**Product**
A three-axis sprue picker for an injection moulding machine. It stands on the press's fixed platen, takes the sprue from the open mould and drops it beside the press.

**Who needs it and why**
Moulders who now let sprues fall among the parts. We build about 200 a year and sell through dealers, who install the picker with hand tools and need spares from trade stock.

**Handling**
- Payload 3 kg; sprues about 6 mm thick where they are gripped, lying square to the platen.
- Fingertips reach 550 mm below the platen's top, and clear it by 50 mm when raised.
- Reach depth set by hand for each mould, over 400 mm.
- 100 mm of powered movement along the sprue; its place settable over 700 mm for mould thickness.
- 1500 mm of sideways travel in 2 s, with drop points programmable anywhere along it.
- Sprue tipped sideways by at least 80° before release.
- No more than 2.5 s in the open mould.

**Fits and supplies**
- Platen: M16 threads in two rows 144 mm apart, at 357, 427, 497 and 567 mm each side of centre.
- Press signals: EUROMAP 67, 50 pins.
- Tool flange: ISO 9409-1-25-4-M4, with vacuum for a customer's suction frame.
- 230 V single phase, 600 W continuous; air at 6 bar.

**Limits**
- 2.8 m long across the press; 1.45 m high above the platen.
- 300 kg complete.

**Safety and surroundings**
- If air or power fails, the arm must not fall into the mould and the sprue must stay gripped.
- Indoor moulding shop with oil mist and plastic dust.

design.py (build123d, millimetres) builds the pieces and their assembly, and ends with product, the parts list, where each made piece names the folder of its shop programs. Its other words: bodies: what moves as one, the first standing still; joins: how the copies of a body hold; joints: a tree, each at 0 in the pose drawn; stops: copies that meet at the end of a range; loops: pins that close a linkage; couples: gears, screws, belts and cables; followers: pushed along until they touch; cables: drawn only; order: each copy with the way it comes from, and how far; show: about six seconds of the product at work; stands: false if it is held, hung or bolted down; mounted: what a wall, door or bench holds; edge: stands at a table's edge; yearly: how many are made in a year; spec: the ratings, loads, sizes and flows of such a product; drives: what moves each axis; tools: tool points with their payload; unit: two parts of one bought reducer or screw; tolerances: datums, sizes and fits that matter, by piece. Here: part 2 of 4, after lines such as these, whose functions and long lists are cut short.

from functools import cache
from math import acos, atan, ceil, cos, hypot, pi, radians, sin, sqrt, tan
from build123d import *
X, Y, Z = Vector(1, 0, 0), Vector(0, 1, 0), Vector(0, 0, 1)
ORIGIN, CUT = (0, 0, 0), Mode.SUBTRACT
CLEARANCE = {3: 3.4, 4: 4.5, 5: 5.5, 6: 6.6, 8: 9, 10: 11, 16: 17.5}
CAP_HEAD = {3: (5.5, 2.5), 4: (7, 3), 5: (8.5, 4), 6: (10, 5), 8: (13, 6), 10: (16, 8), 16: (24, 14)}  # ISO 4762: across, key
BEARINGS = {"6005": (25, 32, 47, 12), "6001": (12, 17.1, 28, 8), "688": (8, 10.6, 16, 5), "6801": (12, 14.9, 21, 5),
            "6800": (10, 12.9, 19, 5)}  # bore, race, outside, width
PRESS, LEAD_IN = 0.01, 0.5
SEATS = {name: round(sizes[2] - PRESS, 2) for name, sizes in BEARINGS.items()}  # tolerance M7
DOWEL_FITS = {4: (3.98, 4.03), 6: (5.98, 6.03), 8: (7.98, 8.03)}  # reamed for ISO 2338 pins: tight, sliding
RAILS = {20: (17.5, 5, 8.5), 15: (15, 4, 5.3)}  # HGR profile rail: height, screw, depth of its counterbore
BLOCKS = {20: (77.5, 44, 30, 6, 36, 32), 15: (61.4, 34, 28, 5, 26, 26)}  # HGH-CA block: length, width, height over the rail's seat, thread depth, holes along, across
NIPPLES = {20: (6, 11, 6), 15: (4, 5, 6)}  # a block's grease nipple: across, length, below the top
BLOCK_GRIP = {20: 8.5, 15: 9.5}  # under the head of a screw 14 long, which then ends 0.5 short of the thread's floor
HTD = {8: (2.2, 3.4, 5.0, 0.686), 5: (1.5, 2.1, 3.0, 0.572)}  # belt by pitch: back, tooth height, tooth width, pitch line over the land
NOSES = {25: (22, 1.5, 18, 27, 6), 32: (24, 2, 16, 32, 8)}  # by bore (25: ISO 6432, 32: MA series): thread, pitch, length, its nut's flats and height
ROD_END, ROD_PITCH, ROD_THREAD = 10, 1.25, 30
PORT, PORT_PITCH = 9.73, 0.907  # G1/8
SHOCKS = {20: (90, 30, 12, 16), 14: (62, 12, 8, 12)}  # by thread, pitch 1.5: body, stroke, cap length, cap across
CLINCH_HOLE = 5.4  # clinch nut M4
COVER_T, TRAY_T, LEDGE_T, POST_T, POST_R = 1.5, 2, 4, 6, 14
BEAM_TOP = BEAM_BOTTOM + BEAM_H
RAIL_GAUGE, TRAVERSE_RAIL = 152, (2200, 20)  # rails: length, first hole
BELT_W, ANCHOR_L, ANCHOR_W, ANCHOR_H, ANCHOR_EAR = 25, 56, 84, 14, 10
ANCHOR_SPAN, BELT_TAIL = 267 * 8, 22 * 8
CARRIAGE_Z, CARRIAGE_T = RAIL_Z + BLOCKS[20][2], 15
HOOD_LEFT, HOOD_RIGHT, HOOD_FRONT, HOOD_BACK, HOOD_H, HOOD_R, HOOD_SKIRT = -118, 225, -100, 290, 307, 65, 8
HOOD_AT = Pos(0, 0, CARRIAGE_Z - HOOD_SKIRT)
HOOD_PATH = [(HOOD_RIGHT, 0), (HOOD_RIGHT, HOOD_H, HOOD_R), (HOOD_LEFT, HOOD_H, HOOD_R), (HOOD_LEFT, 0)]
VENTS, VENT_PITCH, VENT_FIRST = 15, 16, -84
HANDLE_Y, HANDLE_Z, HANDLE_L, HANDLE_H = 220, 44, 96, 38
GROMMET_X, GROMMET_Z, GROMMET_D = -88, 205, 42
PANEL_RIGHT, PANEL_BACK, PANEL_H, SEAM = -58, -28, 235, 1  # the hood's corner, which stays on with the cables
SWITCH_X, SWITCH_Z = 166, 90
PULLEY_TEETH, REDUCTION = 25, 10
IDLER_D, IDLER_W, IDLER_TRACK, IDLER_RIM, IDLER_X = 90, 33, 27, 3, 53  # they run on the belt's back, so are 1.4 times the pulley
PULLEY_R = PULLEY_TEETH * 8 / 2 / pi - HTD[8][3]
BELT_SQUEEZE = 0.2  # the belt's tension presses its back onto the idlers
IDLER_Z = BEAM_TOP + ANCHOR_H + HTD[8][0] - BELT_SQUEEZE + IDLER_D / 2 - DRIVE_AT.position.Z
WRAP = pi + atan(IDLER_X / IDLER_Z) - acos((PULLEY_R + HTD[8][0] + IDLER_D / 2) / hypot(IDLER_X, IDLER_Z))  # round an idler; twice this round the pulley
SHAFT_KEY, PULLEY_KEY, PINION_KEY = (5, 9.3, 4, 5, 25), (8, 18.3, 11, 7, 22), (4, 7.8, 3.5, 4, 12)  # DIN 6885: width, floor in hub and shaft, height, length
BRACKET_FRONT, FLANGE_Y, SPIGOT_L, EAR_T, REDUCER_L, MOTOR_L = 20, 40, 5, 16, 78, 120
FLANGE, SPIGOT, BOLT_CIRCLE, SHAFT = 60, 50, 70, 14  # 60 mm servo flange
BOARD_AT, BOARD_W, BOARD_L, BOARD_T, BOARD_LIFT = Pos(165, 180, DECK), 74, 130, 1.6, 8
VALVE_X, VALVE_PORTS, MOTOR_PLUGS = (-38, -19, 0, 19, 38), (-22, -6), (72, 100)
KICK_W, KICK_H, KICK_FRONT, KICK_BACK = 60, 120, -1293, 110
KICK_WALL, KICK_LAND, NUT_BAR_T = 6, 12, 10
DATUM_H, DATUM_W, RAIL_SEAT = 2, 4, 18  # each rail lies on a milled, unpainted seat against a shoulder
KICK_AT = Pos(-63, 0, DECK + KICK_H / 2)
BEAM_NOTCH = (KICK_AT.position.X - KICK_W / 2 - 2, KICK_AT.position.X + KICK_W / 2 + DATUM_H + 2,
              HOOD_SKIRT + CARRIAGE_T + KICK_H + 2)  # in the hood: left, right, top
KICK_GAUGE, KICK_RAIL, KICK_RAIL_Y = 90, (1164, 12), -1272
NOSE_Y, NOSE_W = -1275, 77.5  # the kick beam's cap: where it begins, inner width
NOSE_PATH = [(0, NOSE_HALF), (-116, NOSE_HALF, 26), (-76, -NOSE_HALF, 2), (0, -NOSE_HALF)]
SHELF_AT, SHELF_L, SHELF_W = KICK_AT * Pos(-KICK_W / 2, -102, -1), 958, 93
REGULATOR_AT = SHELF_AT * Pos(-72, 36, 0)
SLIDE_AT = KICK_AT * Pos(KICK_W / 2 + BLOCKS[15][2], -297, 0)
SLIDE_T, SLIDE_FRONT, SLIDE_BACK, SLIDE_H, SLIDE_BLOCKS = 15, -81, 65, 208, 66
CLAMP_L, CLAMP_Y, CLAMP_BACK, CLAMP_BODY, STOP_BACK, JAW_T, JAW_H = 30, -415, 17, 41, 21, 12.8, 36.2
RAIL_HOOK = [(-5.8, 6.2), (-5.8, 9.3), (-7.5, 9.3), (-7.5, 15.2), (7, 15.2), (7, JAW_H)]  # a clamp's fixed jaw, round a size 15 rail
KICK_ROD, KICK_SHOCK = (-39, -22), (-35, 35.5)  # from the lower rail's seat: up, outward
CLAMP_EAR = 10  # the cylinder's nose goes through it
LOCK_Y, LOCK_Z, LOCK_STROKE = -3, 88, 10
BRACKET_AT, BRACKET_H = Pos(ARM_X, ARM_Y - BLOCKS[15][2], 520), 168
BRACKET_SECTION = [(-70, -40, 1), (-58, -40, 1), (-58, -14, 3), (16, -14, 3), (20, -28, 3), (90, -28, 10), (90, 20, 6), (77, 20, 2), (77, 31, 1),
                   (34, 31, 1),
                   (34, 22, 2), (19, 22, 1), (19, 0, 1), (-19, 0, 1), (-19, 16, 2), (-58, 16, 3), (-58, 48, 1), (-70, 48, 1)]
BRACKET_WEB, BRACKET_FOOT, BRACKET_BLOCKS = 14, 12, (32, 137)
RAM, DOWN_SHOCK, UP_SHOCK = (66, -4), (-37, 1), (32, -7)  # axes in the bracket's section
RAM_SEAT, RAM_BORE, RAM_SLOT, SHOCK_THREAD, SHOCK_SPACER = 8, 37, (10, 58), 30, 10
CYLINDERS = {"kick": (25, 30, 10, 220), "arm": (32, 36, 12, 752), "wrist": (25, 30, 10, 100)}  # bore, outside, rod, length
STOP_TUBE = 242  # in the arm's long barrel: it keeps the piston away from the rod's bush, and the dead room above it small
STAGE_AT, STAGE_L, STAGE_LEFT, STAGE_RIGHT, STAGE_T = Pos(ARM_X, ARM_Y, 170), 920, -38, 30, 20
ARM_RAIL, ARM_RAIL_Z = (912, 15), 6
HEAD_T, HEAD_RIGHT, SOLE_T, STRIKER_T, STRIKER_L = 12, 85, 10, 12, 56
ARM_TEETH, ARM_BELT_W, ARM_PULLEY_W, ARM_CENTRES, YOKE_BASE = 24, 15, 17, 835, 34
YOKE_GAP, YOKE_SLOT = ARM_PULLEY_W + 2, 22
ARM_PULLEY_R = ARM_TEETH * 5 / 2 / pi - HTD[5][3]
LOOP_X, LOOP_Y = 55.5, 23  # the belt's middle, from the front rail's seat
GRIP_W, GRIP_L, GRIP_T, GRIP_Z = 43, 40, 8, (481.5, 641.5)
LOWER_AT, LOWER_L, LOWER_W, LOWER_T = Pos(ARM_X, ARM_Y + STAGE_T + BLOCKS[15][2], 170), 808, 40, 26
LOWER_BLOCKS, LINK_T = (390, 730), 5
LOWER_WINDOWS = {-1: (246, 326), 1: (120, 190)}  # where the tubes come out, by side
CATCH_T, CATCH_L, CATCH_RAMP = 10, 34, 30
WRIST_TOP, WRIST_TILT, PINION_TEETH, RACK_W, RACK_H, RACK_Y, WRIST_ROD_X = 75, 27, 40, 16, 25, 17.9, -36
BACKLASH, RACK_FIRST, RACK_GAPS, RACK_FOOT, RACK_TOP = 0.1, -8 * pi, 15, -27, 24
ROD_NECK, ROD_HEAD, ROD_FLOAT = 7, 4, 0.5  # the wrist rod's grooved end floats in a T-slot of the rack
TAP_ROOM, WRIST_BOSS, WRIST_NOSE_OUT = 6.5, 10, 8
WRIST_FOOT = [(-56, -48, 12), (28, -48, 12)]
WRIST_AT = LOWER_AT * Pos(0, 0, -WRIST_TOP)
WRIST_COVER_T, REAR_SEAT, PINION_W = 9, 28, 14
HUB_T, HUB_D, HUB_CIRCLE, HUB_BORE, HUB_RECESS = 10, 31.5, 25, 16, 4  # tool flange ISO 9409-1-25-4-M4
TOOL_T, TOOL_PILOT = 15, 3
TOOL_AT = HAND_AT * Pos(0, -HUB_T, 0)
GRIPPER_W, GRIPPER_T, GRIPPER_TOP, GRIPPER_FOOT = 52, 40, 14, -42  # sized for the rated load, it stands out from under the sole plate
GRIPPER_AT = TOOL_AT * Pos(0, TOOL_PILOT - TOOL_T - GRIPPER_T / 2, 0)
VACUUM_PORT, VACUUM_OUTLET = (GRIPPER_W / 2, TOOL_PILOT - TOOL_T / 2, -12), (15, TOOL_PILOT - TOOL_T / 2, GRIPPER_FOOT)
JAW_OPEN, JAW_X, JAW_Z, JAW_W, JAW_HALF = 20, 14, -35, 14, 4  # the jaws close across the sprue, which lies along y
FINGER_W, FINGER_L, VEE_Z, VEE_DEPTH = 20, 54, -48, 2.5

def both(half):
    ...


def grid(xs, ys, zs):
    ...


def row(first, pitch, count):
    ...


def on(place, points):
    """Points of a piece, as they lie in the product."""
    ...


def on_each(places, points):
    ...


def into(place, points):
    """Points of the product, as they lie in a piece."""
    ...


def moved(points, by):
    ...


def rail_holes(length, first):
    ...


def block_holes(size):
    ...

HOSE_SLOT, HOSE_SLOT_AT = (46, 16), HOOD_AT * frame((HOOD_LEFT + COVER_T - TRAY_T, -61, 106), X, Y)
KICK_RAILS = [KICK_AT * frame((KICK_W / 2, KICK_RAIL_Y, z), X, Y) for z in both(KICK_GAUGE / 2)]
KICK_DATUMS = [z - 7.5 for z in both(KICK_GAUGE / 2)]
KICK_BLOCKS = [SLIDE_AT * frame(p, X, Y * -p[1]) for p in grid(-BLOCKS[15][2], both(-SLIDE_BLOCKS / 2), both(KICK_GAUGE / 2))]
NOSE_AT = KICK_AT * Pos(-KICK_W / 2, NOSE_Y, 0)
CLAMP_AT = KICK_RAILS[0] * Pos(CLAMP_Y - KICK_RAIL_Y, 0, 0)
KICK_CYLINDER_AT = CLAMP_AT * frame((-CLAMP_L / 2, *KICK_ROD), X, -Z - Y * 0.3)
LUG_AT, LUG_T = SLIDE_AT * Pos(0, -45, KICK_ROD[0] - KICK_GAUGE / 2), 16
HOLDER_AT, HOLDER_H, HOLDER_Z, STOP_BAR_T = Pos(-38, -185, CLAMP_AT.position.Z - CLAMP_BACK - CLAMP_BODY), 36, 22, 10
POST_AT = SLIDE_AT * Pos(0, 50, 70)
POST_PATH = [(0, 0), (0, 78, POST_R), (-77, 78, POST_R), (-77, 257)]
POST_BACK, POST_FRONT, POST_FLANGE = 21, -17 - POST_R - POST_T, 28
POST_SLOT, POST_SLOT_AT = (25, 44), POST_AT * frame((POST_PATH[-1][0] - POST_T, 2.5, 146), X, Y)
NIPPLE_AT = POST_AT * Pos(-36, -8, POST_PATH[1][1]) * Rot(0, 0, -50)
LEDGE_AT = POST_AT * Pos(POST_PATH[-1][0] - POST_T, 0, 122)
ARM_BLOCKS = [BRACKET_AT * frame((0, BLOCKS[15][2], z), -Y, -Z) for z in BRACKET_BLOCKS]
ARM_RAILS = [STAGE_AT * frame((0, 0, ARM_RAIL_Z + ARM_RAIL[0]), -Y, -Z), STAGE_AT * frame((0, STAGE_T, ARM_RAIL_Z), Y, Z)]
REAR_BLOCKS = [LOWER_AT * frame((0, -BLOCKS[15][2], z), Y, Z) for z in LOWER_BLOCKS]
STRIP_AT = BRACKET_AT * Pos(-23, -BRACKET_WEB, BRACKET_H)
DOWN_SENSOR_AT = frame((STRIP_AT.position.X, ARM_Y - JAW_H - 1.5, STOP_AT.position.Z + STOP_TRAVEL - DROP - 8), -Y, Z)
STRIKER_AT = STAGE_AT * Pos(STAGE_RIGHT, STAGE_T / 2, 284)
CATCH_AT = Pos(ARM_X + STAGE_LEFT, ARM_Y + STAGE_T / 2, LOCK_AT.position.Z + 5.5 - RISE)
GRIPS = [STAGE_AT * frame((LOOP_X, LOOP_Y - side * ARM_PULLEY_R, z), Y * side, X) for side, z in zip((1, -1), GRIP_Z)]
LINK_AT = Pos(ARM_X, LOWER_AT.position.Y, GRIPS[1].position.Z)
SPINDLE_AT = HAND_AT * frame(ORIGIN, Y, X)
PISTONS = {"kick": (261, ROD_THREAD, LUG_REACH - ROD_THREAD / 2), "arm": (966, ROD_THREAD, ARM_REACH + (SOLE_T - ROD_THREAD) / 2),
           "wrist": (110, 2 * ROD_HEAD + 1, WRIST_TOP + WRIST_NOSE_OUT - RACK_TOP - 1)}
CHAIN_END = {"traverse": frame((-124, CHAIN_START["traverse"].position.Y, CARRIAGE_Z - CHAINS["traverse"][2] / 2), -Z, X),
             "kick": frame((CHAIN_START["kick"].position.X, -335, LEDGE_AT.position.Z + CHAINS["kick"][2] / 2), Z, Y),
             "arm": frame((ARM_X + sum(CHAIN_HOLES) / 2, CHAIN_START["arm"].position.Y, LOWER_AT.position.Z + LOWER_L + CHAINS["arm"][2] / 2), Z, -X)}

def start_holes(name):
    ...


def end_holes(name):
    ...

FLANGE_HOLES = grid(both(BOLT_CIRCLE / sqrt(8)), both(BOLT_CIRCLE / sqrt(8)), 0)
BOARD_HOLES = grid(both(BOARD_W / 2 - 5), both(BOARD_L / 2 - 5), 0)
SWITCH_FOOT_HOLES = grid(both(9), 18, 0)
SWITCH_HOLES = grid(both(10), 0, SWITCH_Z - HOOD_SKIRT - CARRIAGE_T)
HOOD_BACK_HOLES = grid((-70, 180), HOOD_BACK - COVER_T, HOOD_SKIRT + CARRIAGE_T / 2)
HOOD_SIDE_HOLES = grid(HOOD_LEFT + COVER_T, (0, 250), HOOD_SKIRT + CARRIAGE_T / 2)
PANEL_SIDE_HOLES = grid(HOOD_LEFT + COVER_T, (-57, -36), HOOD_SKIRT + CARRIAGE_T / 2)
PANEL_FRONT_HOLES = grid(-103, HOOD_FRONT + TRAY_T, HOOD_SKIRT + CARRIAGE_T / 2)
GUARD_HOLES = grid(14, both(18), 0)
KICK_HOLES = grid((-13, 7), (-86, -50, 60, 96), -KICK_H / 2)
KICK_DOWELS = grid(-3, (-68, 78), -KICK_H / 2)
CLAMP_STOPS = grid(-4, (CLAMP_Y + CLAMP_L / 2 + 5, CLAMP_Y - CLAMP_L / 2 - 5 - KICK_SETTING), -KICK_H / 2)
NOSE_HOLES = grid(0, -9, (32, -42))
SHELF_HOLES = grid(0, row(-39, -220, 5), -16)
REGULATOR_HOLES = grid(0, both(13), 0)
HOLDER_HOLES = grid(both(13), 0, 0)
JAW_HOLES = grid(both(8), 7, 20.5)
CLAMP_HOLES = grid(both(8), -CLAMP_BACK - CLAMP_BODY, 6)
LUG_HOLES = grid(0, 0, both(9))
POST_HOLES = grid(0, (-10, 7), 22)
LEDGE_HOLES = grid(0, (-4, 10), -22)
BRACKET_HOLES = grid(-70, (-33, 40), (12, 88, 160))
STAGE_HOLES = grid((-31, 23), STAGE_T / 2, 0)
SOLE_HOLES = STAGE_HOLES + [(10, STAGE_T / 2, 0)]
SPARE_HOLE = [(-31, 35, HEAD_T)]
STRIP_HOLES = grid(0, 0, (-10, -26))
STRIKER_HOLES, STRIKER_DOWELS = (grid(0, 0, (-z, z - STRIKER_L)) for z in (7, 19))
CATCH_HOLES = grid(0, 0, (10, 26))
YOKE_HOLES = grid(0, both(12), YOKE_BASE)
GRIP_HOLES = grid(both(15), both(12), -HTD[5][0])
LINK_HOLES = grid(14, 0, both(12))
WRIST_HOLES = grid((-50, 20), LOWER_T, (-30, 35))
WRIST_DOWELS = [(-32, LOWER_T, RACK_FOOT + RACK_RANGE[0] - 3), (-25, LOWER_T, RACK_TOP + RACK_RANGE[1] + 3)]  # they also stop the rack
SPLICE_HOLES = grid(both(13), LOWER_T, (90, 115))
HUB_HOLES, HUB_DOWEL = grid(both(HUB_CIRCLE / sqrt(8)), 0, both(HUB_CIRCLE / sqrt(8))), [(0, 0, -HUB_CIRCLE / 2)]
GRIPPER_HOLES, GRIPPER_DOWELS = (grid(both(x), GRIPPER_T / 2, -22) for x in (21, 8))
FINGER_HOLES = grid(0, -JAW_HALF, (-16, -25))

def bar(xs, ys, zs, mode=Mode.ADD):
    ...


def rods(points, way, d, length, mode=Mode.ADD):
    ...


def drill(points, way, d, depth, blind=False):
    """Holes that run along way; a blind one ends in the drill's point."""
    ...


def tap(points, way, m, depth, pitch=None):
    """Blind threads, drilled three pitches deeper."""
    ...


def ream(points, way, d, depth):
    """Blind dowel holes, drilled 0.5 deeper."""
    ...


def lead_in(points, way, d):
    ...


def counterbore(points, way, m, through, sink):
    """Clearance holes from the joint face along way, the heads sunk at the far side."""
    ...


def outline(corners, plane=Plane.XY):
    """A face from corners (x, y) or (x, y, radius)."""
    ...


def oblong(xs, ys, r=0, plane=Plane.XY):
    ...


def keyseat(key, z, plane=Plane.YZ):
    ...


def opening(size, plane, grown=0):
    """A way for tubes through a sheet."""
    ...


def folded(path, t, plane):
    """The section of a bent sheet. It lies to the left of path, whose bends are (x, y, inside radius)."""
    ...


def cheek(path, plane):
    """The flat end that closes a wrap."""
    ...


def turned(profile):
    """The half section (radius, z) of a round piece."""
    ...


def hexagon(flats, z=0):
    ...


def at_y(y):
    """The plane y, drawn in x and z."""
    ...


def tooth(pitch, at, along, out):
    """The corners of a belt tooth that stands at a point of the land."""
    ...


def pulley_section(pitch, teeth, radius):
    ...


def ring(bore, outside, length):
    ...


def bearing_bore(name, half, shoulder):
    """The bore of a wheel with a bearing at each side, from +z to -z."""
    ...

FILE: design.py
def make_idler():
    r, rim, half, track = IDLER_D / 2, IDLER_D / 2 + IDLER_RIM, IDLER_W / 2, IDLER_TRACK / 2
    with BuildPart() as p:
        revolve(turned([(rim, -half), (rim, -track - 1), (r, -track), (r, track), (rim, track + 1), (rim, half)] + bearing_bore("6001", half, 24)))
    return p.part


def make_idler_axle():
    r, seat, end = BEARINGS["6001"][0] / 2 - 0.01, IDLER_W / 2, BRACKET_FRONT + 5  # tolerance g6: the inner rings stand still, and are clamped
    pilot = [(r, end - LEAD_IN), (r - LEAD_IN, end), (4.25, end)]
    with BuildPart() as p:
        revolve(turned([(x, -z) for x, z in pilot[::-1]] + [(r, seat), (8, seat), (8, BRACKET_FRONT), (r, BRACKET_FRONT)] + pilot))
    return p.part


def make_idler_spacer():
    return ring(12.2, 16, IDLER_W - 2 * BEARINGS["6001"][3])


def make_idler_washer():
    return ring(12.2, 16, BRACKET_FRONT - IDLER_W / 2)


def make_switch_bracket():
    with BuildPart() as p:
        extrude(folded([(0, SWITCH_HOLES[0][2] + 8), (0, 0, TRAY_T), (26, 0)], TRAY_T, Plane.YZ), 17, both=True)
        drill(SWITCH_FOOT_HOLES, Z, CLEARANCE[4], TRAY_T)
        drill(SWITCH_HOLES, Y, CLEARANCE[3], TRAY_T)
    return p.part


def make_nip_guard():
    """It keeps fingers from where the belt runs onto an idler."""
    skirt, belt = BEAM_TOP + 3 - CARRIAGE_Z, BEAM_TOP + ANCHOR_H + HTD[8][0] - CARRIAGE_Z
    with BuildPart() as p:
        extrude(folded([(22, 0), (0, 0, TRAY_T), (0, skirt)], TRAY_T, Plane.XZ), 31, both=True)
        bar((0, TRAY_T), both(BELT_W / 2 + 2.5), (skirt, belt + 2.8), CUT)
        drill(GUARD_HOLES, -Z, CLEARANCE[4], TRAY_T)
    return p.part


# ======== Hood

def knockout(xs, ys, plane):
    """Two slits round a blank that hangs on two tabs."""
    middle, (y0, y1), w = sum(xs) / 2, ys, COVER_T
    return [outline([(middle + s * 2, y0), (x, y0), (x, y1), (middle + s * 2, y1), (middle + s * 2, y1 - w), (x - s * w, y1 - w), (x - s * w, y0 + w),
                     (middle + s * 2, y0 + w)], plane)
            for s, x in zip((-1, 1), xs)]


def make_hood_wrap():
    chain_y, side = CHAIN_END["traverse"].position.Y, Plane.YZ.offset(HOOD_RIGHT)
    with BuildPart() as p:
        extrude(folded(HOOD_PATH, COVER_T, at_y(HOOD_FRONT + COVER_T)), HOOD_BACK - HOOD_FRONT - 2 * COVER_T, dir=Y)
        extrude([oblong((y - 2, y + 2), (40, 104), 2, side) for y in row(VENT_FIRST, VENT_PITCH, VENTS)], COVER_T, dir=-X, mode=CUT)
        bar((HOOD_RIGHT - 5, HOOD_RIGHT), (HANDLE_Y - HANDLE_L / 2, HANDLE_Y + HANDLE_L / 2), (HANDLE_Z - HANDLE_H / 2, HANDLE_Z + HANDLE_H / 2), CUT)
        extrude(knockout((-48, 16), (125, 218), Plane.XY.offset(HOOD_H)), COVER_T, dir=-Z, mode=CUT)  # for a signal lamp
        for y in both(RAIL_GAUGE / 2):  # the blocks' grease nipples
            bar((HOOD_RIGHT - 5, HOOD_RIGHT), (y - 7, y + 7), (0, HOOD_SKIRT - 1), CUT)
        bar((HOOD_LEFT, HOOD_LEFT + 5), (chain_y - 40, chain_y + 40), (0, HOOD_SKIRT + 6), CUT)  # the chain comes in here
        bar((HOOD_LEFT, HOOD_LEFT + 5), (HOOD_FRONT, PANEL_BACK + SEAM), (0, PANEL_H + SEAM), CUT)
        drill(HOOD_SIDE_HOLES, -X, 5, COVER_T)
    return p.part


def make_hood_front():
    _, right, top = BEAM_NOTCH
    window = (SWITCH_X - 18, SWITCH_X + 18)
    with BuildPart() as p:
        extrude(cheek(HOOD_PATH, Plane.XZ), COVER_T, dir=Y)
        bar((HOOD_LEFT, right), (0, COVER_T), (0, top), CUT)
        bar((HOOD_LEFT, PANEL_RIGHT + SEAM), (0, COVER_T), (0, PANEL_H + SEAM), CUT)
        extrude(oblong(window, (SWITCH_Z - 17, SWITCH_Z + 18), 1, Plane.XZ), COVER_T, dir=Y, mode=CUT)
        extrude(knockout(window, (SWITCH_Z - 55, SWITCH_Z - 20), Plane.XZ), COVER_T, dir=Y, mode=CUT)  # for a second vacuum switch
    return p.part


def make_cable_panel():
    (left, _, top), side = BEAM_NOTCH, HOSE_SLOT_AT.position.X
    with BuildPart() as p:
        extrude(folded([(side, PANEL_BACK), (side, HOOD_FRONT, TRAY_T), (PANEL_RIGHT, HOOD_FRONT)], TRAY_T, Plane.XY), PANEL_H, dir=Z)
        bar((left, PANEL_RIGHT), (HOOD_FRONT, HOOD_FRONT + TRAY_T), (0, top), CUT)
        drill([(GROMMET_X, HOOD_FRONT, GROMMET_Z)], Y, GROMMET_D, TRAY_T)
        extrude(opening(HOSE_SLOT, Plane(HOOD_AT.inverse() * HOSE_SLOT_AT)), TRAY_T, dir=X, mode=CUT)
        drill(PANEL_SIDE_HOLES, -X, 5, TRAY_T)
        drill(PANEL_FRONT_HOLES, -Y, 5, TRAY_T)
    return p.part


def make_hood_back():
    with BuildPart() as p:
        extrude(cheek(HOOD_PATH, Plane.XZ), COVER_T, dir=Y)
        drill([(x, 0, z) for x, _, z in HOOD_BACK_HOLES], Y, 5, COVER_T)
    return p.part


# ======== Kick axis

def kick_section(stock=0):
    """stock: what the extrusion has over its rail seats and their shoulders."""
    side, x, z, land, plane = KICK_W / 2, KICK_W / 2 - KICK_WALL, KICK_H / 2 - KICK_WALL, KICK_W / 2 - KICK_LAND, at_y(KICK_FRONT)
    hollow = [(-x, -z), (land, -z), (land, -36), (x, -30), (x, 30), (land, 36), (land, z), (-x, z)]
    face = oblong(both(side), both(KICK_H / 2), 3, plane) - outline([(*c, 2) for c in hollow], plane)
    for datum in KICK_DATUMS:
        face += oblong((x, side + DATUM_H), (datum - DATUM_W, datum + stock), plane=plane) + oblong((x, side + stock), (datum, datum + RAIL_SEAT), plane=plane)
    return face


def make_kick_beam():
    section = kick_section()
    with BuildPart() as p:
        extrude(section, KICK_BACK - KICK_FRONT, dir=Y)
        drill(into(KICK_AT, on_each(KICK_RAILS, rail_holes(*KICK_RAIL))), -X, 4, KICK_LAND)
        drill(into(KICK_AT, on(SHELF_AT, SHELF_HOLES) + on(NOSE_AT, NOSE_HOLES)), X, 4, KICK_WALL)
        drill(grid(8, row(-1190, 20, 4), KICK_H / 2), -Z, 4, KICK_WALL)  # spare, for a second arm's stop
        drill(KICK_HOLES, Z, CLEARANCE[8], KICK_WALL)
        drill(KICK_DOWELS, Z, DOWEL_FITS[8][1], KICK_WALL)
        drill(CLAMP_STOPS, Z, 6, KICK_WALL)
    return p.part


def make_nut_bar():
    """It lies inside the kick beam, and clamps its floor onto the carriage plate."""
    floor = KICK_WALL - KICK_H / 2
    with BuildPart() as p:
        bar((-20.5, 14.5), (-98, 108), (floor, floor + NUT_BAR_T))
        drill(KICK_HOLES, Z, 8, KICK_WALL + NUT_BAR_T)
    return p.part


def make_nose_wrap():
    with BuildPart() as p:
        extrude(folded(NOSE_PATH, COVER_T, Plane.YZ), NOSE_W, dir=X)
    return p.part


def make_nose_cheek():
    with BuildPart() as p:
        extrude(cheek(NOSE_PATH, Plane.YZ), COVER_T, dir=-X)
        drill(NOSE_HOLES, -X, 5, COVER_T)
    return p.part


def make_chain_shelf():
    with BuildPart() as p:
        extrude(folded([(0, -26), (0, 0, TRAY_T), (-SHELF_W, 0, TRAY_T), (-SHELF_W, 16)], TRAY_T, Plane.XZ), SHELF_L, dir=-Y)
        extrude(outline([(3 - SHELF_W, 0), (-45, 0), (-45, 62, 3), (3 - SHELF_W, 62, 3)]), TRAY_T, dir=-Z)  # carries the regulator
        drill(SHELF_HOLES, -X, 5, TRAY_T)
        drill(grid(-SHELF_W, (-330, -910), 10), -X, 4, TRAY_T)  # for cable ties
        drill(into(SHELF_AT, start_holes("kick")), -Z, CLINCH_HOLE, TRAY_T)
        drill(into(SHELF_AT, on(REGULATOR_AT, REGULATOR_HOLES)), -Z, CLEARANCE[4], TRAY_T)
    return p.part


def make_slide_plate():
    with BuildPart() as p:
        extrude(oblong((SLIDE_FRONT, SLIDE_BACK), both(SLIDE_H / 2), 4, Plane.YZ), SLIDE_T, dir=X)
        counterbore(into(SLIDE_AT, on_each(KICK_BLOCKS, block_holes(15))), X, 4, SLIDE_T, SLIDE_T - BLOCK_GRIP[15])
        counterbore(into(SLIDE_AT, on(LUG_AT, LUG_HOLES)), X, 5, SLIDE_T, 6)
        drill(into(SLIDE_AT, on(BRACKET_AT, BRACKET_HOLES)), -X, 6, SLIDE_T)
        drill(into(SLIDE_AT, on(POST_AT, POST_HOLES)), X, 5, SLIDE_T)
        drill([(0, LOCK_Y, LOCK_Z)], X, 16, SLIDE_T)  # M16 x 1.5, the drop lock
    return p.part


def make_kick_clamp():
    top, bottom = -CLAMP_BACK, -CLAMP_BACK - CLAMP_BODY
    with BuildPart() as p:
        extrude(outline(RAIL_HOOK + [(top, JAW_H), (top, 50), (bottom, 50), (bottom, -40), (top, -40), (top, 6.2)], Plane.YZ), CLAMP_L / 2, both=True)
        bar((CLAMP_EAR - CLAMP_L / 2, CLAMP_L / 2), (bottom, top), (-40, -1), CUT)  # room for the nose nut
        drill([(-CLAMP_L / 2, *KICK_ROD)], X, NOSES[25][0] + 0.5, CLAMP_EAR)
        drill([(-CLAMP_L / 2, *KICK_SHOCK)], X, 14, CLAMP_L)
        tap(JAW_HOLES, -Y, 6, 11)
        tap(CLAMP_HOLES, Y, 6, 12)
    return p.part


def loose_jaw(hole):
    """It rocks on its heel, so that its two screws squeeze the rail's head: with 11 kN, which holds 3.4 kN along the rail."""
    heel = [(7 + JAW_T, JAW_H), (7, JAW_H), (7, JAW_H - 3), (7.5, JAW_H - 3)]
    with BuildPart() as p:
        extrude(outline([(5.8, 6.2), (7 + JAW_T, 6.2), *heel, (7.5, 9.3), (5.8, 9.3)], Plane.YZ), CLAMP_L / 2, both=True)
        drill(JAW_HOLES, Y, hole, JAW_T)
    return p.part


def make_rail_jaw():
    return loose_jaw(CLEARANCE[6])


def make_stop_bar():
    """It carries the rear shock absorber along with the clamp, so that the stroke stays as it is set."""
    with BuildPart() as p:
        bar(both(20), (CLAMP_Y - CLAMP_L / 2 - HOLDER_AT.position.Y, 10), (-STOP_BAR_T, 0))
        drill(HOLDER_HOLES, -Z, CLEARANCE[5], STOP_BAR_T)
        drill(into(HOLDER_AT, on(CLAMP_AT, CLAMP_HOLES)), -Z, CLEARANCE[6], STOP_BAR_T)
    return p.part


def make_shock_holder():
    with BuildPart() as p:
        bar(both(20), both(10), (0, HOLDER_H))
        tap(HOLDER_HOLES, Z, 5, 12)
        drill([(0, -10, HOLDER_Z)], Y, 14, 20)
    return p.part


def make_rod_lug():
    reach = KICK_CYLINDER_AT.position.X - LUG_AT.position.X
    with BuildPart() as p:
        bar((reach - 16, 0), both(LUG_T / 2), both(16))
        drill([(reach, -LUG_T / 2, 0)], Y, CLEARANCE[ROD_END], LUG_T)
        tap(LUG_HOLES, -X, 5, 13)
    return p.part


def make_chain_post():
    web, top = POST_PATH[-1]
    with BuildPart() as p:
        extrude(folded(POST_PATH, POST_T, at_y(-17)), POST_BACK + 17, dir=Y)
        extrude(folded([(web - POST_T, -17), (web - POST_T, POST_FRONT, POST_R), (web + POST_FLANGE, POST_FRONT)], POST_T, Plane.XY.offset(100)),
                top - 100, dir=Z)
        drill(POST_HOLES, -X, CLEARANCE[5], POST_T)
        drill(into(POST_AT, start_holes("arm")), -X, 4, POST_T)
        drill(into(POST_AT, [NIPPLE_AT.position]), -Z, 6, POST_T)
        drill(into(POST_AT, on(LEDGE_AT, LEDGE_HOLES)), X, 4, POST_T)
        extrude(opening(POST_SLOT, Plane(POST_AT.inverse() * POST_SLOT_AT)), POST_T, dir=X, mode=CUT)  # the tubes pass from chain to chain
    return p.part


def make_chain_ledge():
    with BuildPart() as p:
        extrude(folded([(0, -30), (0, 0, LEDGE_T), (-12, 0)], LEDGE_T, at_y(-14)), 35, dir=Y)
        extrude(outline([(-12, 21), (-83, 21, 4), (-83, -76, 4), (-12, -76, 4)]), LEDGE_T, dir=-Z)
        drill(LEDGE_HOLES, -X, CLEARANCE[4], LEDGE_T)
        drill(into(LEDGE_AT, end_holes("kick")), -Z, 4, LEDGE_T)
    return p.part


# ======== Telescopic arm

def make_arm_bracket():
    with BuildPart() as p:
        extrude(outline(BRACKET_SECTION), BRACKET_H, dir=Z)
        drill([(*RAM, 0)], Z, NOSES[32][0] + 0.5, RAM_SEAT)  # plain, so that the cylinder's port is turned to the slot before its nut is tightened
        drill([(*RAM, RAM_SEAT)], Z, RAM_BORE, BRACKET_H)
        for axis, z, way in ((DOWN_SHOCK, BRACKET_H, -Z), (UP_SHOCK, 0, Z)):  # M20 x 1.5, relieved from the far end
            drill([(*axis, z)], way, 20, SHOCK_THREAD)
            drill([(*axis, BRACKET_H - z)], -way, 20.5, BRACKET_H - SHOCK_THREAD)
        counterbore(into(BRACKET_AT, on_each(ARM_BLOCKS, block_holes(15))), -Y, 4, 2 * BRACKET_WEB, 2 * BRACKET_WEB - BLOCK_GRIP[15])
        drill(BRACKET_HOLES, X, CLEARANCE[6], BRACKET_FOOT)
        tap([(x, 31, z) for x, _, z in into(BRACKET_AT, on(GRIPS[0], GRIP_HOLES))], -Y, 4, 9)
        tap(into(BRACKET_AT, on(STRIP_AT, STRIP_HOLES)), Y, 4, 8)
        tap(grid(26, -28, (62, 150)), Y, 4, 6)  # spare, for tube clips
        extrude(oblong((RAM[0] - 8, RAM[0] + 8), RAM_SLOT, 8, at_y(RAM[1] - 14)), 20, dir=-Y, mode=CUT)  # for the lower throttle
    return p.part


def stage_section():
    grooves = [c for x in (-16, 12) for c in ((x, 0, 0.5), (x, 1.5, 0.5), (x + 4, 1.5, 0.5), (x + 4, 0, 0.5))]
    face = outline([(STAGE_LEFT, 0, 1.5), *grooves, (STAGE_RIGHT, 0, 1.5), (STAGE_RIGHT, STAGE_T, 1.5), (STAGE_LEFT, STAGE_T, 1.5)])
    return face - oblong((-24, -7), (5, STAGE_T - 4), 2)


def make_middle_stage():
    with BuildPart() as p:
        extrude(stage_section(), STAGE_L, dir=Z)
        for rail, way in zip(ARM_RAILS, (Y, -Y)):
            tap(into(STAGE_AT, on(rail, rail_holes(*ARM_RAIL))), way, 4, 8)
        tap(SOLE_HOLES, Z, 6, 17)
        tap(moved(STAGE_HOLES, Z * STAGE_L), -Z, 6, 17)
        tap(into(STAGE_AT, on(STRIKER_AT, STRIKER_HOLES)), -X, 6, 16)
        ream(into(STAGE_AT, on(STRIKER_AT, STRIKER_DOWELS)), -X, DOWEL_FITS[6][0], 11)
        tap(grid(STAGE_RIGHT, STAGE_T / 2, (28, 52, 176, 200)), -X, 5, 10)  # spare
        drill(into(STAGE_AT, on(CATCH_AT, CATCH_HOLES)), X, 5, 14)
    return p.part


def make_head_plate():
    with BuildPart() as p:
        extrude(outline([(STAGE_LEFT, -9, 2), (STAGE_RIGHT, -9, 6), (44, -2, 6), (HEAD_RIGHT, -2, 2), (HEAD_RIGHT, 44, 2), (STAGE_LEFT, 44, 2)]), HEAD_T, dir=Z)
        drill(SPARE_HOLE, -Z, 6, HEAD_T)
        tap(grid(HEAD_RIGHT, (8, 34), HEAD_T / 2), -X, 4, 8)  # spare, for a belt cover
        drill(STAGE_HOLES, Z, CLEARANCE[6], HEAD_T)
        drill([(LOOP_X, LOOP_Y + y, 0) for _, y, _ in YOKE_HOLES], Z, CLEARANCE[5], HEAD_T)
    return p.part


def make_sole_plate():
    with BuildPart() as p:
        extrude(outline([(STAGE_LEFT, 0, 2), (32, 0, 6), (32, -48, 2), (86, -48, 2), (86, 45, 2), (0, 45, 6), (STAGE_LEFT, STAGE_T, 2)]), SOLE_T, dir=-Z)
        drill(SOLE_HOLES, -Z, CLEARANCE[6], SOLE_T)
        drill([(LOOP_X, LOOP_Y + y, 0) for _, y, _ in YOKE_HOLES], -Z, CLEARANCE[5], SOLE_T)
        drill([(RAM[0], RAM[1] - BLOCKS[15][2], 0)], -Z, CLEARANCE[ROD_END], SOLE_T)
    return p.part


def make_down_stop():
    with BuildPart() as p:
        extrude(outline(RAIL_HOOK + [(-STOP_BACK, JAW_H), (-STOP_BACK, 6.2)], Plane.YZ), CLAMP_L / 2, both=True)
        bar((0, CLAMP_L / 2), (-46, -STOP_BACK), (26, JAW_H))  # lands on the shock absorber
        drill(JAW_HOLES, -Y, CLEARANCE[6], 7 + STOP_BACK)
    return p.part


def make_stop_jaw():
    return loose_jaw(6)


def make_striker():
    side = [(10, 0), (-54, 0), (-54, -20, 4), (-10, -STRIKER_L, 4), (10, -STRIKER_L)]
    with BuildPart() as p:
        extrude(outline(side, Plane.YZ.offset(-8)), STRIKER_T + 8, dir=X)
        bar((-8, 0), (-24, 10), (-STRIKER_L, 0), CUT)
        counterbore(STRIKER_HOLES, X, 6, STRIKER_T, 6)
        drill(STRIKER_DOWELS, X, DOWEL_FITS[6][1], STRIKER_T)
    return p.part


def make_damper_spacer():
    """It sets the lower shock absorber's lock nut below the cylinder's nose nut."""
    return ring(20.5, 28, SHOCK_SPACER)


def make_sensor_strip():
    sensor = DOWN_SENSOR_AT.position.Z - STRIP_AT.position.Z
    with BuildPart() as p:
        extrude(oblong(both(7), (STRIP_HOLES[1][2] - 7, sensor + 9), 3, Plane.XZ), TRAY_T, dir=-Y)
        drill(STRIP_HOLES, -Y, CLEARANCE[4], TRAY_T)
        drill([(0, 0, sensor)], -Y, 8.5, TRAY_T)
    return p.part


def make_lock_catch():
    """As the arm rises, its ramp pushes the lock pin back, which then springs out under it."""
    with BuildPart() as p:
        extrude(outline([(0, 0), (0, CATCH_L + CATCH_T / tan(radians(CATCH_RAMP))), (-CATCH_T, CATCH_L), (-CATCH_T, 0)], Plane.XZ), 9, both=True)
        counterbore(CATCH_HOLES, -X, 5, CATCH_T, 5.5)
    return p.part


def make_yoke():
    gap = YOKE_GAP / 2
    with BuildPart() as p:
        extrude(outline([(-22, YOKE_BASE), (-22, -20, 16), (22, -20, 16), (22, YOKE_BASE)], Plane.YZ.offset(-gap - 11)), 2 * gap + 17, dir=X)
        bar(both(gap), both(22), (-20, YOKE_SLOT), CUT)
        drill([ORIGIN], X, 8, gap + 6)
        drill([ORIGIN], -X, 6, gap + 11)
        drill(YOKE_HOLES, -Z, 5, 12)
    return p.part


def make_arm_pulley():
    half = ARM_PULLEY_W / 2
    with BuildPart() as p:
        extrude(pulley_section(5, ARM_TEETH, ARM_PULLEY_R), half, both=True)
        revolve(turned([(0, -half), (0, half)] + bearing_bore("688", half, 14)), mode=CUT)
    return p.part


def make_pulley_spacer():
    return ring(8.1, 10.5, ARM_PULLEY_W - 2 * BEARINGS["688"][3])


def make_belt_grip():
    _, height, width, _ = HTD[5]
    with BuildPart() as p:
        bar(both(GRIP_W / 2), both(GRIP_L / 2), (0, GRIP_T))
        with BuildSketch():  # HTD 5M teeth
            with GridLocations(0, 5, 1, 8):
                SlotCenterToCenter(ARM_BELT_W, width + 0.3)
        extrude(amount=height + 0.2, mode=CUT)
        drill(GRIP_HOLES, Z, CLEARANCE[4], 2 * GRIP_T)
    return p.part

def make_belt_link():
    with BuildPart() as p:
        extrude(oblong((6, LOOP_X + GRIP_W / 2), both(GRIP_L / 2), 2, Plane.XZ), LINK_T, dir=-Y)
        drill(LINK_HOLES, -Y, CLEARANCE[5], LINK_T)
        drill([(x, 0, z) for x, _, z in into(LINK_AT, on(GRIPS[1], GRIP_HOLES))], -Y, 4, LINK_T)
    return p.part


def lower_section():
    return oblong(both(LOWER_W / 2), (0, LOWER_T), 1.5) - oblong(both(7), (3, LOWER_T - 3), 3)


def make_lower_arm():
    with BuildPart() as p:
        extrude(lower_section(), LOWER_L, dir=Z)
        counterbore(into(LOWER_AT, on_each(REAR_BLOCKS, block_holes(15))), Y, 4, LOWER_T, 5.5)
        for side, span in LOWER_WINDOWS.items():
            extrude(oblong((3.5, LOWER_T - 3.5), span, 5.2, Plane.YZ), LOWER_W / 2, dir=X * side, mode=CUT)
        tap(into(LOWER_AT, on(LINK_AT, LINK_HOLES)), Y, 5, 13)
        tap(into(LOWER_AT, on(WRIST_AT, SPLICE_HOLES)), -Y, 4, 11)
        tap(into(LOWER_AT, end_holes("arm")), -Z, 4, 11)
    return p.part


# ======== Wrist and gripper

def make_wrist_housing():
    floor, back, roof = RACK_Y - RACK_W / 2 - 0.1, 1 - PINION_TEETH / 2 - RACK_H - 0.1, WRIST_TOP - WRIST_BOSS
    with BuildPart() as p:
        extrude(outline(WRIST_FOOT + [(28, WRIST_TOP, 3), (-56, WRIST_TOP, 3)], Plane.XZ), LOWER_T, dir=Y)
        extrude(oblong((-56, -21), (roof, WRIST_TOP), 3, Plane.XZ), LOWER_T + WRIST_COVER_T, dir=Y)  # boss for the cylinder
        drill([(0, floor, 0)], Y, PINION_TEETH + 4, LOWER_T)
        extrude(oblong((back, -18), (-44, roof), 4.2, at_y(floor)), LOWER_T, dir=Y, mode=CUT)  # guides the rack
        drill([ORIGIN], Y, 18, floor)
        drill([ORIGIN], Y, SEATS["6801"], BEARINGS["6801"][3])
        lead_in([ORIGIN], Y, SEATS["6801"])
        extrude(oblong((-52, -18), (roof - 11, roof), 4.2, at_y(TAP_ROOM)), LOWER_T, dir=Y, mode=CUT)  # the tap runs out here
        drill([(WRIST_ROD_X, RACK_Y, WRIST_TOP)], -Z, NOSES[25][0], WRIST_BOSS)
        tap(WRIST_HOLES, -Y, 4, 11)
        drill(WRIST_DOWELS, -Y, DOWEL_FITS[6][0], LOWER_T)
    return p.part


def make_wrist_cover():
    shoulder = WRIST_TOP - WRIST_BOSS - 0.5
    with BuildPart() as p:
        extrude(outline(WRIST_FOOT + [(28, WRIST_TOP, 6), (20, WRIST_TOP + 10, 6), (20, 124, 3), (-20, 124, 3), (-20, shoulder, 3.2),
                                      (-56, shoulder, 3)], at_y(LOWER_T)), WRIST_COVER_T, dir=Y)
        drill([(0, LOWER_T, 0)], Y, 16, WRIST_COVER_T)
        drill([(0, REAR_SEAT, 0)], Y, SEATS["6800"], WRIST_COVER_T)
        lead_in([(0, LOWER_T + WRIST_COVER_T, 0)], -Y, SEATS["6800"])
        counterbore(WRIST_HOLES + SPLICE_HOLES, Y, 4, WRIST_COVER_T, 4.4)
        drill(WRIST_DOWELS, Y, DOWEL_FITS[6][1], WRIST_COVER_T)
    return p.part


def make_wrist_shaft():
    end, front, rear = REAR_SEAT + 4.8, (BEARINGS["6801"][0] + PRESS) / 2, (BEARINGS["6800"][0] + PRESS) / 2  # tolerance m5
    hub = HUB_D / 2 - 0.02  # tolerance h8
    with BuildPart() as p:
        revolve(turned([(0, -HUB_T), (hub - 0.3, -HUB_T), (hub, 0.3 - HUB_T), (hub, -1), (7.2, -1), (7.2, 0), (front, 0), (front, REAR_SEAT - 0.3),
                        (5.7, REAR_SEAT), (rear, REAR_SEAT), (rear, end - 0.4), (4.6, end), (0, end)]))
        keyseat(PINION_KEY, RACK_Y)
        tap([(0, 0, end)], -Z, 6, 12)
        drill([(0, 0, -HUB_T)], Z, HUB_BORE, HUB_RECESS)
        drill(into(SPINDLE_AT, on(TOOL_AT, HUB_HOLES)), Z, 4, HUB_T - 1)
        drill(into(SPINDLE_AT, on(TOOL_AT, HUB_DOWEL)), Z, DOWEL_FITS[4][1], HUB_T - 1)
    return p.part


def make_tool_plate():
    """It carries the gripper, or the moulder's suction frame, which takes its vacuum from the outlet below."""
    half, thick = GRIPPER_W / 2, TOOL_T - TOOL_PILOT
    with BuildPart() as p:
        extrude(outline([(-half, GRIPPER_FOOT, 3), (half, GRIPPER_FOOT, 3), (half, 20, 18), (-half, 20, 18)], at_y(TOOL_PILOT)), TOOL_T, dir=-Y)
        drill([ORIGIN], Y, HUB_D, TOOL_PILOT)
        lead_in([(0, TOOL_PILOT, 0)], -Y, HUB_D)
        counterbore(HUB_HOLES, -Y, 4, thick, 4.4)
        drill(HUB_DOWEL, -Y, DOWEL_FITS[4][0], thick)
        drill(into(TOOL_AT, on(GRIPPER_AT, GRIPPER_DOWELS)), Y, DOWEL_FITS[4][0], TOOL_T)
        drill(into(TOOL_AT, on(GRIPPER_AT, GRIPPER_HOLES)), Y, 5, TOOL_T)
        tap([VACUUM_PORT], -X, PORT, 8, PORT_PITCH)
        drill([VACUUM_OUTLET], Z, 4.2, VACUUM_PORT[2] - GRIPPER_FOOT, blind=True)
        drill([VACUUM_OUTLET], Z, 5, 7)
    return p.part


def gear_section(teeth):
    """Module 1, 20 degrees."""
    r, base = teeth / 2, teeth / 2 * cos(radians(20))
    involute = lambda radius: tan(acos(min(base / radius, 1))) - acos(min(base / radius, 1))
    half = lambda radius: (pi / 2 - BACKLASH) / teeth + involute(r) - involute(radius)
    flanks = [[Vector(q * cos(a + s * half(q)), q * sin(a + s * half(q))) for q in (r - 1.25, r, r + 1)[::-s]] for a in row(0, 2 * pi / teeth, teeth)
              for s in (-1, 1)]
    return Face(Wire([edge for before, flank in zip(flanks[-1:] + flanks, flanks)
                      for edge in (Edge.make_line(before[-1], flank[0]), Edge.make_three_point_arc(*flank))]))


def make_pinion():
    with BuildPart() as p:
        extrude(gear_section(PINION_TEETH), PINION_W / 2, both=True)
        revolve(turned([(0, -PINION_W / 2), (6.4, -PINION_W / 2), (5.99, 0.4 - PINION_W / 2), (5.99, PINION_W / 2), (0, PINION_W / 2)]), mode=CUT)
        bar((0, PINION_KEY[1]), both(PINION_KEY[0] / 2), both(PINION_W), CUT)
    return p.part


def make_rack():
    """Module 1; its pitch line is the z axis."""
    flank = lambda depth: pi / 4 + BACKLASH / 2 - depth * tan(radians(20))
    teeth = [(-depth, z + side * flank(depth)) for z in row(RACK_FIRST, pi, RACK_GAPS) for side, depth in ((-1, -1), (-1, 1.25), (1, 1.25), (1, -1))]
    x, floor = WRIST_ROD_X + PINION_TEETH / 2, RACK_TOP - 2 * ROD_HEAD
    with BuildPart() as p:
        extrude(outline([(1 - RACK_H, RACK_FOOT), (1, RACK_FOOT), *teeth, (1, RACK_TOP), (1 - RACK_H, RACK_TOP)], Plane.XZ), RACK_W / 2, both=True)
        for d, top in ((ROD_NECK, RACK_TOP), (ROD_END, floor + ROD_HEAD + BACKLASH)):  # T-slot
            bar((x - d / 2 - ROD_FLOAT, x + d / 2 + ROD_FLOAT), both(RACK_W), (floor, top), CUT)
    return p.part


def make_finger():
    """Its V centres the sprue before the sensor, and two slots leave teeth that bite into it."""
    vee = [(-JAW_X, VEE_Z - VEE_DEPTH), (VEE_DEPTH - JAW_X, VEE_Z), (-JAW_X, VEE_Z + VEE_DEPTH)]
    with BuildPart() as p:
        bar(both(FINGER_W / 2), (-JAW_X, -JAW_HALF), (-FINGER_L, -11))
        extrude(outline(vee, Plane.YZ), FINGER_W, both=True, mode=CUT)
        extrude([oblong((x - 2, x + 2), (-FINGER_L - 2, VEE_Z + 6), 2, at_y(-JAW_X)) for x in both(6.5)], VEE_DEPTH + 0.5, dir=Y, mode=CUT)
        drill(FINGER_HOLES, -Y, 4, JAW_X)
        drill([(0, -JAW_HALF, VEE_Z)], -Y, 5, JAW_X)  # M5 x 0.5
    return p.part


# ======== I/O board

def make_io_board():
    with BuildPart() as p:
        extrude(oblong(both(BOARD_W / 2), both(BOARD_L / 2)), BOARD_T, dir=Z)
        drill(BOARD_HOLES, Z, 3.2, BOARD_T)
    return p.part


# ======== Bought parts, to their catalogue sizes

@cache
def make_screw(size):
    standard, thread = size.split()
    m, length = map(int, thread[1:].split("x"))
    head, key = CAP_HEAD[m]
    top = [(head / 2, 0), (head / 2, 0.9 * m), (0.45 * head, m), (0, m)] if standard == "ISO4762" else [(0.95 * m, 0), (0.95 * m, 0.08 * m),
            (0.86 * m, 0.22 * m), (0.42 * m, 0.55 * m), (0, 0.55 * m)]
    with BuildPart() as p:
        revolve(turned([(0, -length), (m / 2 - 0.4, -length), (m / 2, 0.4 - length), (m / 2, 0)] + top))
        extrude(hexagon(key if standard == "ISO4762" else 0.62 * m, top[-1][1]), 0.55 * top[-1][1], dir=-Z, mode=CUT)
    return p.part


@cache
def make_nut(m, flats, height):
    with BuildPart() as p:
        extrude(hexagon(flats), height, dir=Z)
        drill([ORIGIN], Z, m, height)
    return p.part


def make_set_screw():
    with BuildPart() as p:
        revolve(turned([(0, -5), (1.9, -5), (2.5, -4.4), (2.5, 0), (0, 0)]))
        extrude(hexagon(2.5), 2, dir=-Z, mode=CUT)
    return p.part


def make_clinch_nut():
    with BuildPart() as p:
        revolve(turned([(2, -0.9), (CLINCH_HOLE / 2, -0.9), (CLINCH_HOLE / 2, 0), (3.95, 0), (3.95, 2), (2, 2)]))
    return p.part


def make_race(name, outer):
    bore, race, outside, width = BEARINGS[name]
    return ring(race + 0.1, outside, width) if outer else ring(bore, race, width)


def make_pin(d, length, edge=0.4):
    with BuildPart() as p:
        revolve(turned([(0, 0), (d / 2 - edge, 0), (d / 2, edge), (d / 2, length - edge), (d / 2 - edge, length), (0, length)]))
    return p.part


def make_key(key):
    width, _, _, height, length = key
    with BuildPart() as p:
        extrude(oblong(both(width / 2), both(length / 2), width / 2, Plane.YZ), height, dir=X)
    return p.part


def make_shoulder_screw():
    with BuildPart() as p:
        revolve(turned([(0, -36), (3, -36), (3, -25), (3.99, -25), (3.99, 0), (6.5, 0), (6.5, 5.5), (0, 5.5)]))
        extrude(hexagon(4, 5.5), 3, dir=-Z, mode=CUT)
    return p.part


def rail_section(size, play=0):
    w, h = size / 2 + play, RAILS[size][0]
    side = [(w, 0), (w, h - 11), (w - 2, h - 9), (w - 2, h - 5.5), (w, h - 3.5), (w, h - 0.6 + play), (w - 0.6, h + play)]
    return outline(side + [(-y, z) for y, z in side[::-1]], Plane.YZ)


@cache
def make_rail(size, length, first):
    height, m, sink = RAILS[size]
    with BuildPart() as p:
        extrude(rail_section(size), length, dir=X)
        counterbore(rail_holes(length, first), Z, m, height, sink)
    return p.part


@cache
def make_block(size):
    length, width, height, thread, *_ = BLOCKS[size]
    with BuildPart() as p:
        bar(both(length / 2 - 11), both(width / 2), (4.5, height))
        bar(both(length / 2), both(width / 2 - 0.5), (4.5, height - 1))  # end caps with wipers
        extrude(rail_section(size, 0.03), length, both=True, mode=CUT)
        d, out, down = NIPPLES[size]
        for across, start, end in ((d + 1, 0, 0.4), (0.7 * d, 0.4, 0.7), (d, 0.7, 1)):
            rods([(-length / 2 - start * out, 0, height - down)], -X, across, (end - start) * out)
        drill(block_holes(size), -Z, RAILS[size][1], thread)
    return p.part


def make_buffer():
    with BuildPart() as p:
        revolve(turned([(0, -12), (3, -12), (3, 0), (12.5, 0), (12.5, 25, 3), (0, 25)]))
    return p.part


def make_traverse_belt():
    left, right = -(ANCHOR_SPAN + ANCHOR_L) / 2, (ANCHOR_SPAN + ANCHOR_L) / 2 + BELT_TAIL
    teeth = [c for x in row(left + 4, 8, round((right - left) / 8)) for c in tooth(8, (x, 0), (1, 0), (0, -1))]
    with BuildPart() as p:
        extrude(outline([(left, 0), *teeth, (right, 0), (right, HTD[8][0]), (left, HTD[8][0])], Plane.XZ), BELT_W / 2, both=True)
    return p.part


def wrapped_teeth(pitch, radius, angles, plane):
    return [outline(tooth(pitch, ((radius + 0.1) * cos(a), (radius + 0.1) * sin(a)), (-sin(a), cos(a)), (-cos(a), -sin(a))), plane) for a in angles]


def make_belt_loop():
    # The traverse belt is one length that runs under the idlers and over the pulley.
    r, bend, step = PULLEY_R, IDLER_D / 2 + HTD[8][0], 2 * pi / PULLEY_TEETH
    land, straight = IDLER_Z - bend, sqrt(IDLER_X ** 2 + IDLER_Z ** 2 - (r + bend) ** 2)
    half = [(r * tan(WRAP / 2), r, r), (IDLER_X - bend * tan(WRAP / 2), land, IDLER_D / 2), (IDLER_X + 1, land)]
    teeth = wrapped_teeth(8, r, row(-step, step, 15), Plane.XZ)
    for side, first in ((1, 4.2), (-1, 0.2)):
        for s in row(first, 8, 15):  # down the straight, then round the idler
            a, before = WRAP - max(0, s - straight) / (bend - HTD[8][3]), max(0, straight - s)
            x, z = IDLER_X - (bend - 0.1) * sin(a) - before * cos(a), IDLER_Z - (bend - 0.1) * cos(a) + before * sin(a)
            teeth.append(outline(tooth(8, (side * x, z), (side * cos(a), -sin(a)), (-side * sin(a), -cos(a))), Plane.XZ))
    with BuildPart() as p:
        extrude(folded([(-x, *rest) for x, *rest in half[::-1]] + half, HTD[8][0], Plane.XZ), BELT_W / 2, both=True)
        extrude(teeth, BELT_W / 2, both=True)
        bar(both(100), both(BELT_W), (land, land + HTD[8][0] + 2 * BELT_SQUEEZE), CUT)
    return p.part


def make_arm_belt():
    r, back = ARM_PULLEY_R, ARM_PULLEY_R + HTD[5][0]
    run = [c for z in row(5, 5, ARM_CENTRES // 5 - 1) for c in tooth(5, (r, z), (0, 1), (-1, 0))] + [(r, ARM_CENTRES + r, r), (-r, ARM_CENTRES + r, r)]
    inside = outline(run + [(-y, ARM_CENTRES - z, *rest) for y, z, *rest in run], Plane.YZ)
    outside = oblong(both(back), (-back, ARM_CENTRES + back), back, Plane.YZ)
    with BuildPart() as p:
        extrude(Face(outside.outer_wire(), [inside.outer_wire()]), ARM_BELT_W / 2, both=True)
        for first, z in ((pi, 0), (0, ARM_CENTRES)):
            extrude(wrapped_teeth(5, r, row(first, 2 * pi / ARM_TEETH, ARM_TEETH // 2 + 1), Plane((0, 0, z), Y, X)), ARM_BELT_W / 2, both=True)
    return p.part


def make_reducer():
    with BuildPart() as p:
        for z in (0, REDUCER_L - 16):
            extrude(oblong(both(FLANGE / 2), both(FLANGE / 2), 6, Plane.XY.offset(z)), 16, dir=Z)
        rods([ORIGIN], Z, FLANGE - 1, REDUCER_L)
        rods([ORIGIN], -Z, SPIGOT - 0.04, SPIGOT_L)
        drill([(0, 0, -SPIGOT_L)], Z, 42, 1)
        revolve(turned([(0, -5), (8.55, -5), (8.55, 1.9), (20.05, 1.9), (20.05, 42.1), (14.05, 42.1), (14.05, 73.1), (10, 73.1), (10, REDUCER_L - 4),
                        (SPIGOT / 2, REDUCER_L - 4), (SPIGOT / 2, REDUCER_L), (0, REDUCER_L)]), mode=CUT)
        drill(FLANGE_HOLES, Z, 5, 12)
        drill(moved(FLANGE_HOLES, Z * REDUCER_L), -Z, 4, 12)
    return p.part


def make_reducer_output():
    collar = FLANGE_Y - SPIGOT_L + 1
    with BuildPart() as p:
        revolve(turned([(0, collar - 30), (SHAFT / 2 - 0.01, collar - 30), (SHAFT / 2 - 0.01, collar), (8.5, collar), (8.5, FLANGE_Y + 2),
                        (20, FLANGE_Y + 2), (20, FLANGE_Y + 42), (0, FLANGE_Y + 42)]))
        keyseat(SHAFT_KEY, BRACKET_FRONT)
        drill([(0, 0, FLANGE_Y + 42)], -Z, 10.1, 19.1)
    return p.part


def make_reducer_input():
    with BuildPart() as p:
        add(ring(SHAFT, 28, 30))
        bar((0, SHAFT_KEY[1]), both(SHAFT_KEY[0] / 2), (0, 30), CUT)
        rods([ORIGIN], Z, 28, 4)
        rods([ORIGIN], -Z, 10, 20)  # sun gear
    return p.part


def make_servo_motor():
    with BuildPart() as p:
        extrude(oblong(both(FLANGE / 2), both(FLANGE / 2), 6), MOTOR_L - 24, dir=Z)
        for x, y, _ in FLANGE_HOLES:
            bar((x * 0.8, x * 2), (y * 0.8, y * 2), (7, MOTOR_L), CUT)
        rods([(0, 0, MOTOR_L - 24)], Z, FLANGE - 4, 24)  # encoder
        rods([ORIGIN], -Z, SPIGOT - 0.04, 3)
        for z in MOTOR_PLUGS:  # power and encoder
            bar(both(9), (-FLANGE / 2 - 14, -20), (z, z + 16))
        revolve(turned([(0, -3), (7.05, -3), (7.05, 11.9), (15.05, 11.9), (15.05, 82.1), (0, 82.1)]), mode=CUT)
        drill(FLANGE_HOLES, Z, CLEARANCE[4], 7)
    return p.part


def make_servo_rotor():
    with BuildPart() as p:
        revolve(turned([(0, -30), (SHAFT / 2, -30), (SHAFT / 2, 12), (15, 12), (15, 82), (0, 82)]))
        bar((4, SHAFT / 2 + 2), both(2.5), (-28, -8))  # its key
    return p.part


def make_cylinder(name):
    bore, outside, rod, length = CYLINDERS[name]
    (nose, _, nose_l, *_), flat, front = NOSES[bore], outside / 2 - 1.5, -22 - STOP_TUBE * (name == "arm")
    ports = grid(flat, 0, (-11, 12 - length))
    with BuildPart() as p:
        revolve(turned([(0, -length), (outside / 2 - 1, -length), (outside / 2, 1 - length), (outside / 2, 22 - length),
                        (outside / 2 - 0.5, 22.5 - length), (outside / 2, 23 - length),
                        (outside / 2, 0), (nose / 2, 0), (nose / 2, nose_l), (rod / 2 + 0.03, nose_l), (rod / 2 + 0.03, -8), (rod / 2 + 1, -8),
                        (rod / 2 + 1, front), (bore / 2, front), (bore / 2, 22 - length), (3, 22 - length), (3, 9 - length), (0, 9 - length)]))
        for y in both(flat):  # spanner flats
            bar(both(outside), (y, 2 * y), (-length, 12 - length), CUT)
        drill(ports, X, 15, 2)
        drill(ports, -X, PORT, 6.5)
        drill(ports, -X, 4, flat)
    return p.part


def make_nose_nut(bore):
    thread, _, _, flats, height = NOSES[bore]
    return make_nut(thread, flats, height)


def make_piston(name):
    (bore, _, rod, _), (length, end, _) = CYLINDERS[name], PISTONS[name]
    with BuildPart() as p:
        rods([(0, 0, -length)], Z, bore - 0.06, 16)
        rods([(0, 0, -length)], Z, rod, length)
        rods([ORIGIN], Z, ROD_END, end)
        if name == "wrist":
            revolve(oblong((ROD_NECK / 2, rod), (0, end - ROD_HEAD), plane=Plane.XZ), mode=CUT)
    return p.part


def make_throttle(tube):
    with BuildPart() as p:
        revolve(turned([(0, -5.5), (PORT / 2, -5.5), (PORT / 2, 0), (7, 0), (7, 24), (2, 24), (2, 39), (4.5, 39), (4.5, 44), (0, 44)]))
        extrude(hexagon(12, 24), 4, dir=Z)
        extrude(hexagon(8, 28), 4, dir=Z)
        rods([(0, 0, 15)], X, 13, 24)
        drill([(24, 0, 15)], -X, tube, 12)
        drill([(24, 0, 15)], -X, 3, 24)
        drill([(0, 0, -5.5)], Z, 4, 23)
    return p.part


def make_elbow():
    with BuildPart() as p:
        revolve(turned([(0, -5.5), (PORT / 2, -5.5), (PORT / 2, 0), (6, 0), (6, 12), (0, 12)]))
        rods([(0, 0, 7)], X, 9.6, 17)
        drill([(17, 0, 7)], -X, 6, 9)
        drill([(17, 0, 7)], -X, 4, 17)
        drill([(0, 0, -5.5)], Z, 5, 15)
    return p.part


def make_vacuum_fitting():
    with BuildPart() as p:
        revolve(turned([(0, -5.5), (PORT / 2, -5.5), (PORT / 2, 0), (5, 0), (5, 12), (0, 12)]))
        extrude(hexagon(12), 8, dir=Z)
        drill([(0, 0, 12)], -Z, 6, 9)
        drill([(0, 0, 12)], -Z, 4, 17.5)
    return p.part


@cache
def make_reed_switch(barrel):
    with BuildPart() as p:
        rods([(0, 0, 7)], Z, barrel + 1.6, 5)
        bar((barrel / 2 - 1, barrel / 2 + 6), both(4), both(12))
        drill([(0, 0, -12)], Z, barrel, 24)
    return p.part


def make_cable_tie():
    r = CYLINDERS["arm"][1] / 2
    with BuildPart() as p:
        for grown, mode in ((1.2, Mode.ADD), (0, CUT)):
            rods([ORIGIN], Z, 2 * (r + grown), 5, mode)
            rods([(r + 4.8, 0, 0)], Z, 10 + 2 * grown, 5, mode)
        bar((r + 10, r + 14), both(3), (-1, 6))  # head
    return p.part


def make_post_tie():
    web = POST_PATH[-1][0]
    band = lambda t: outline([(web - POST_T - t, POST_BACK + t), (web - POST_T - t, POST_FRONT - t, POST_R + POST_T + t),
                              (web + POST_FLANGE + t, POST_FRONT - t), (web + POST_FLANGE + t, POST_BACK + t, 22 + t)])
    with BuildPart() as p:
        extrude(band(1.2), 5, dir=Z)
        bar((web + POST_FLANGE - 6, web + POST_FLANGE), (POST_FRONT - 5, POST_FRONT), (-1, 6))  # head
        extrude(band(0), 5, dir=Z, mode=CUT)
    return p.part


@cache
def make_shock(m):
    length, stroke, *_ = SHOCKS[m]
    with BuildPart() as p:
        revolve(turned([(0, -length), (m / 2, -length), (m / 2, 0), (m * 0.15 + 0.03, 0), (m * 0.15 + 0.03, -8), (m / 4, -8), (m / 4, -stroke - 14),
                        (0, -stroke - 14)]))
    return p.part


@cache
def make_plunger(m):
    _, stroke, cap, across = SHOCKS[m]
    with BuildPart() as p:
        revolve(turned([(0, -stroke - 13), (m / 4 - 0.03, -stroke - 13), (m / 4 - 0.03, -stroke - 8), (m * 0.15, -stroke - 8), (m * 0.15, 0),
                        (across / 2, 0), (across / 2, cap, 2), (0, cap)]))
    return p.part


def make_lock_cylinder():
    with BuildPart() as p:
        revolve(turned([(0, -42), (11, -42), (11, 0), (8, 0), (8, 26), (4.03, 26), (4.03, -12), (8, -12), (8, -30), (0, -30)]))
        rods([(0, 0, -35)], X, 9, 24)  # push-in port
    return p.part


def make_lock_pin():
    with BuildPart() as p:
        revolve(turned([(0, -30), (7.97, -30), (7.97, -22), (4, -22), (4, 34), (3, 35), (0, 35)]))
    return p.part
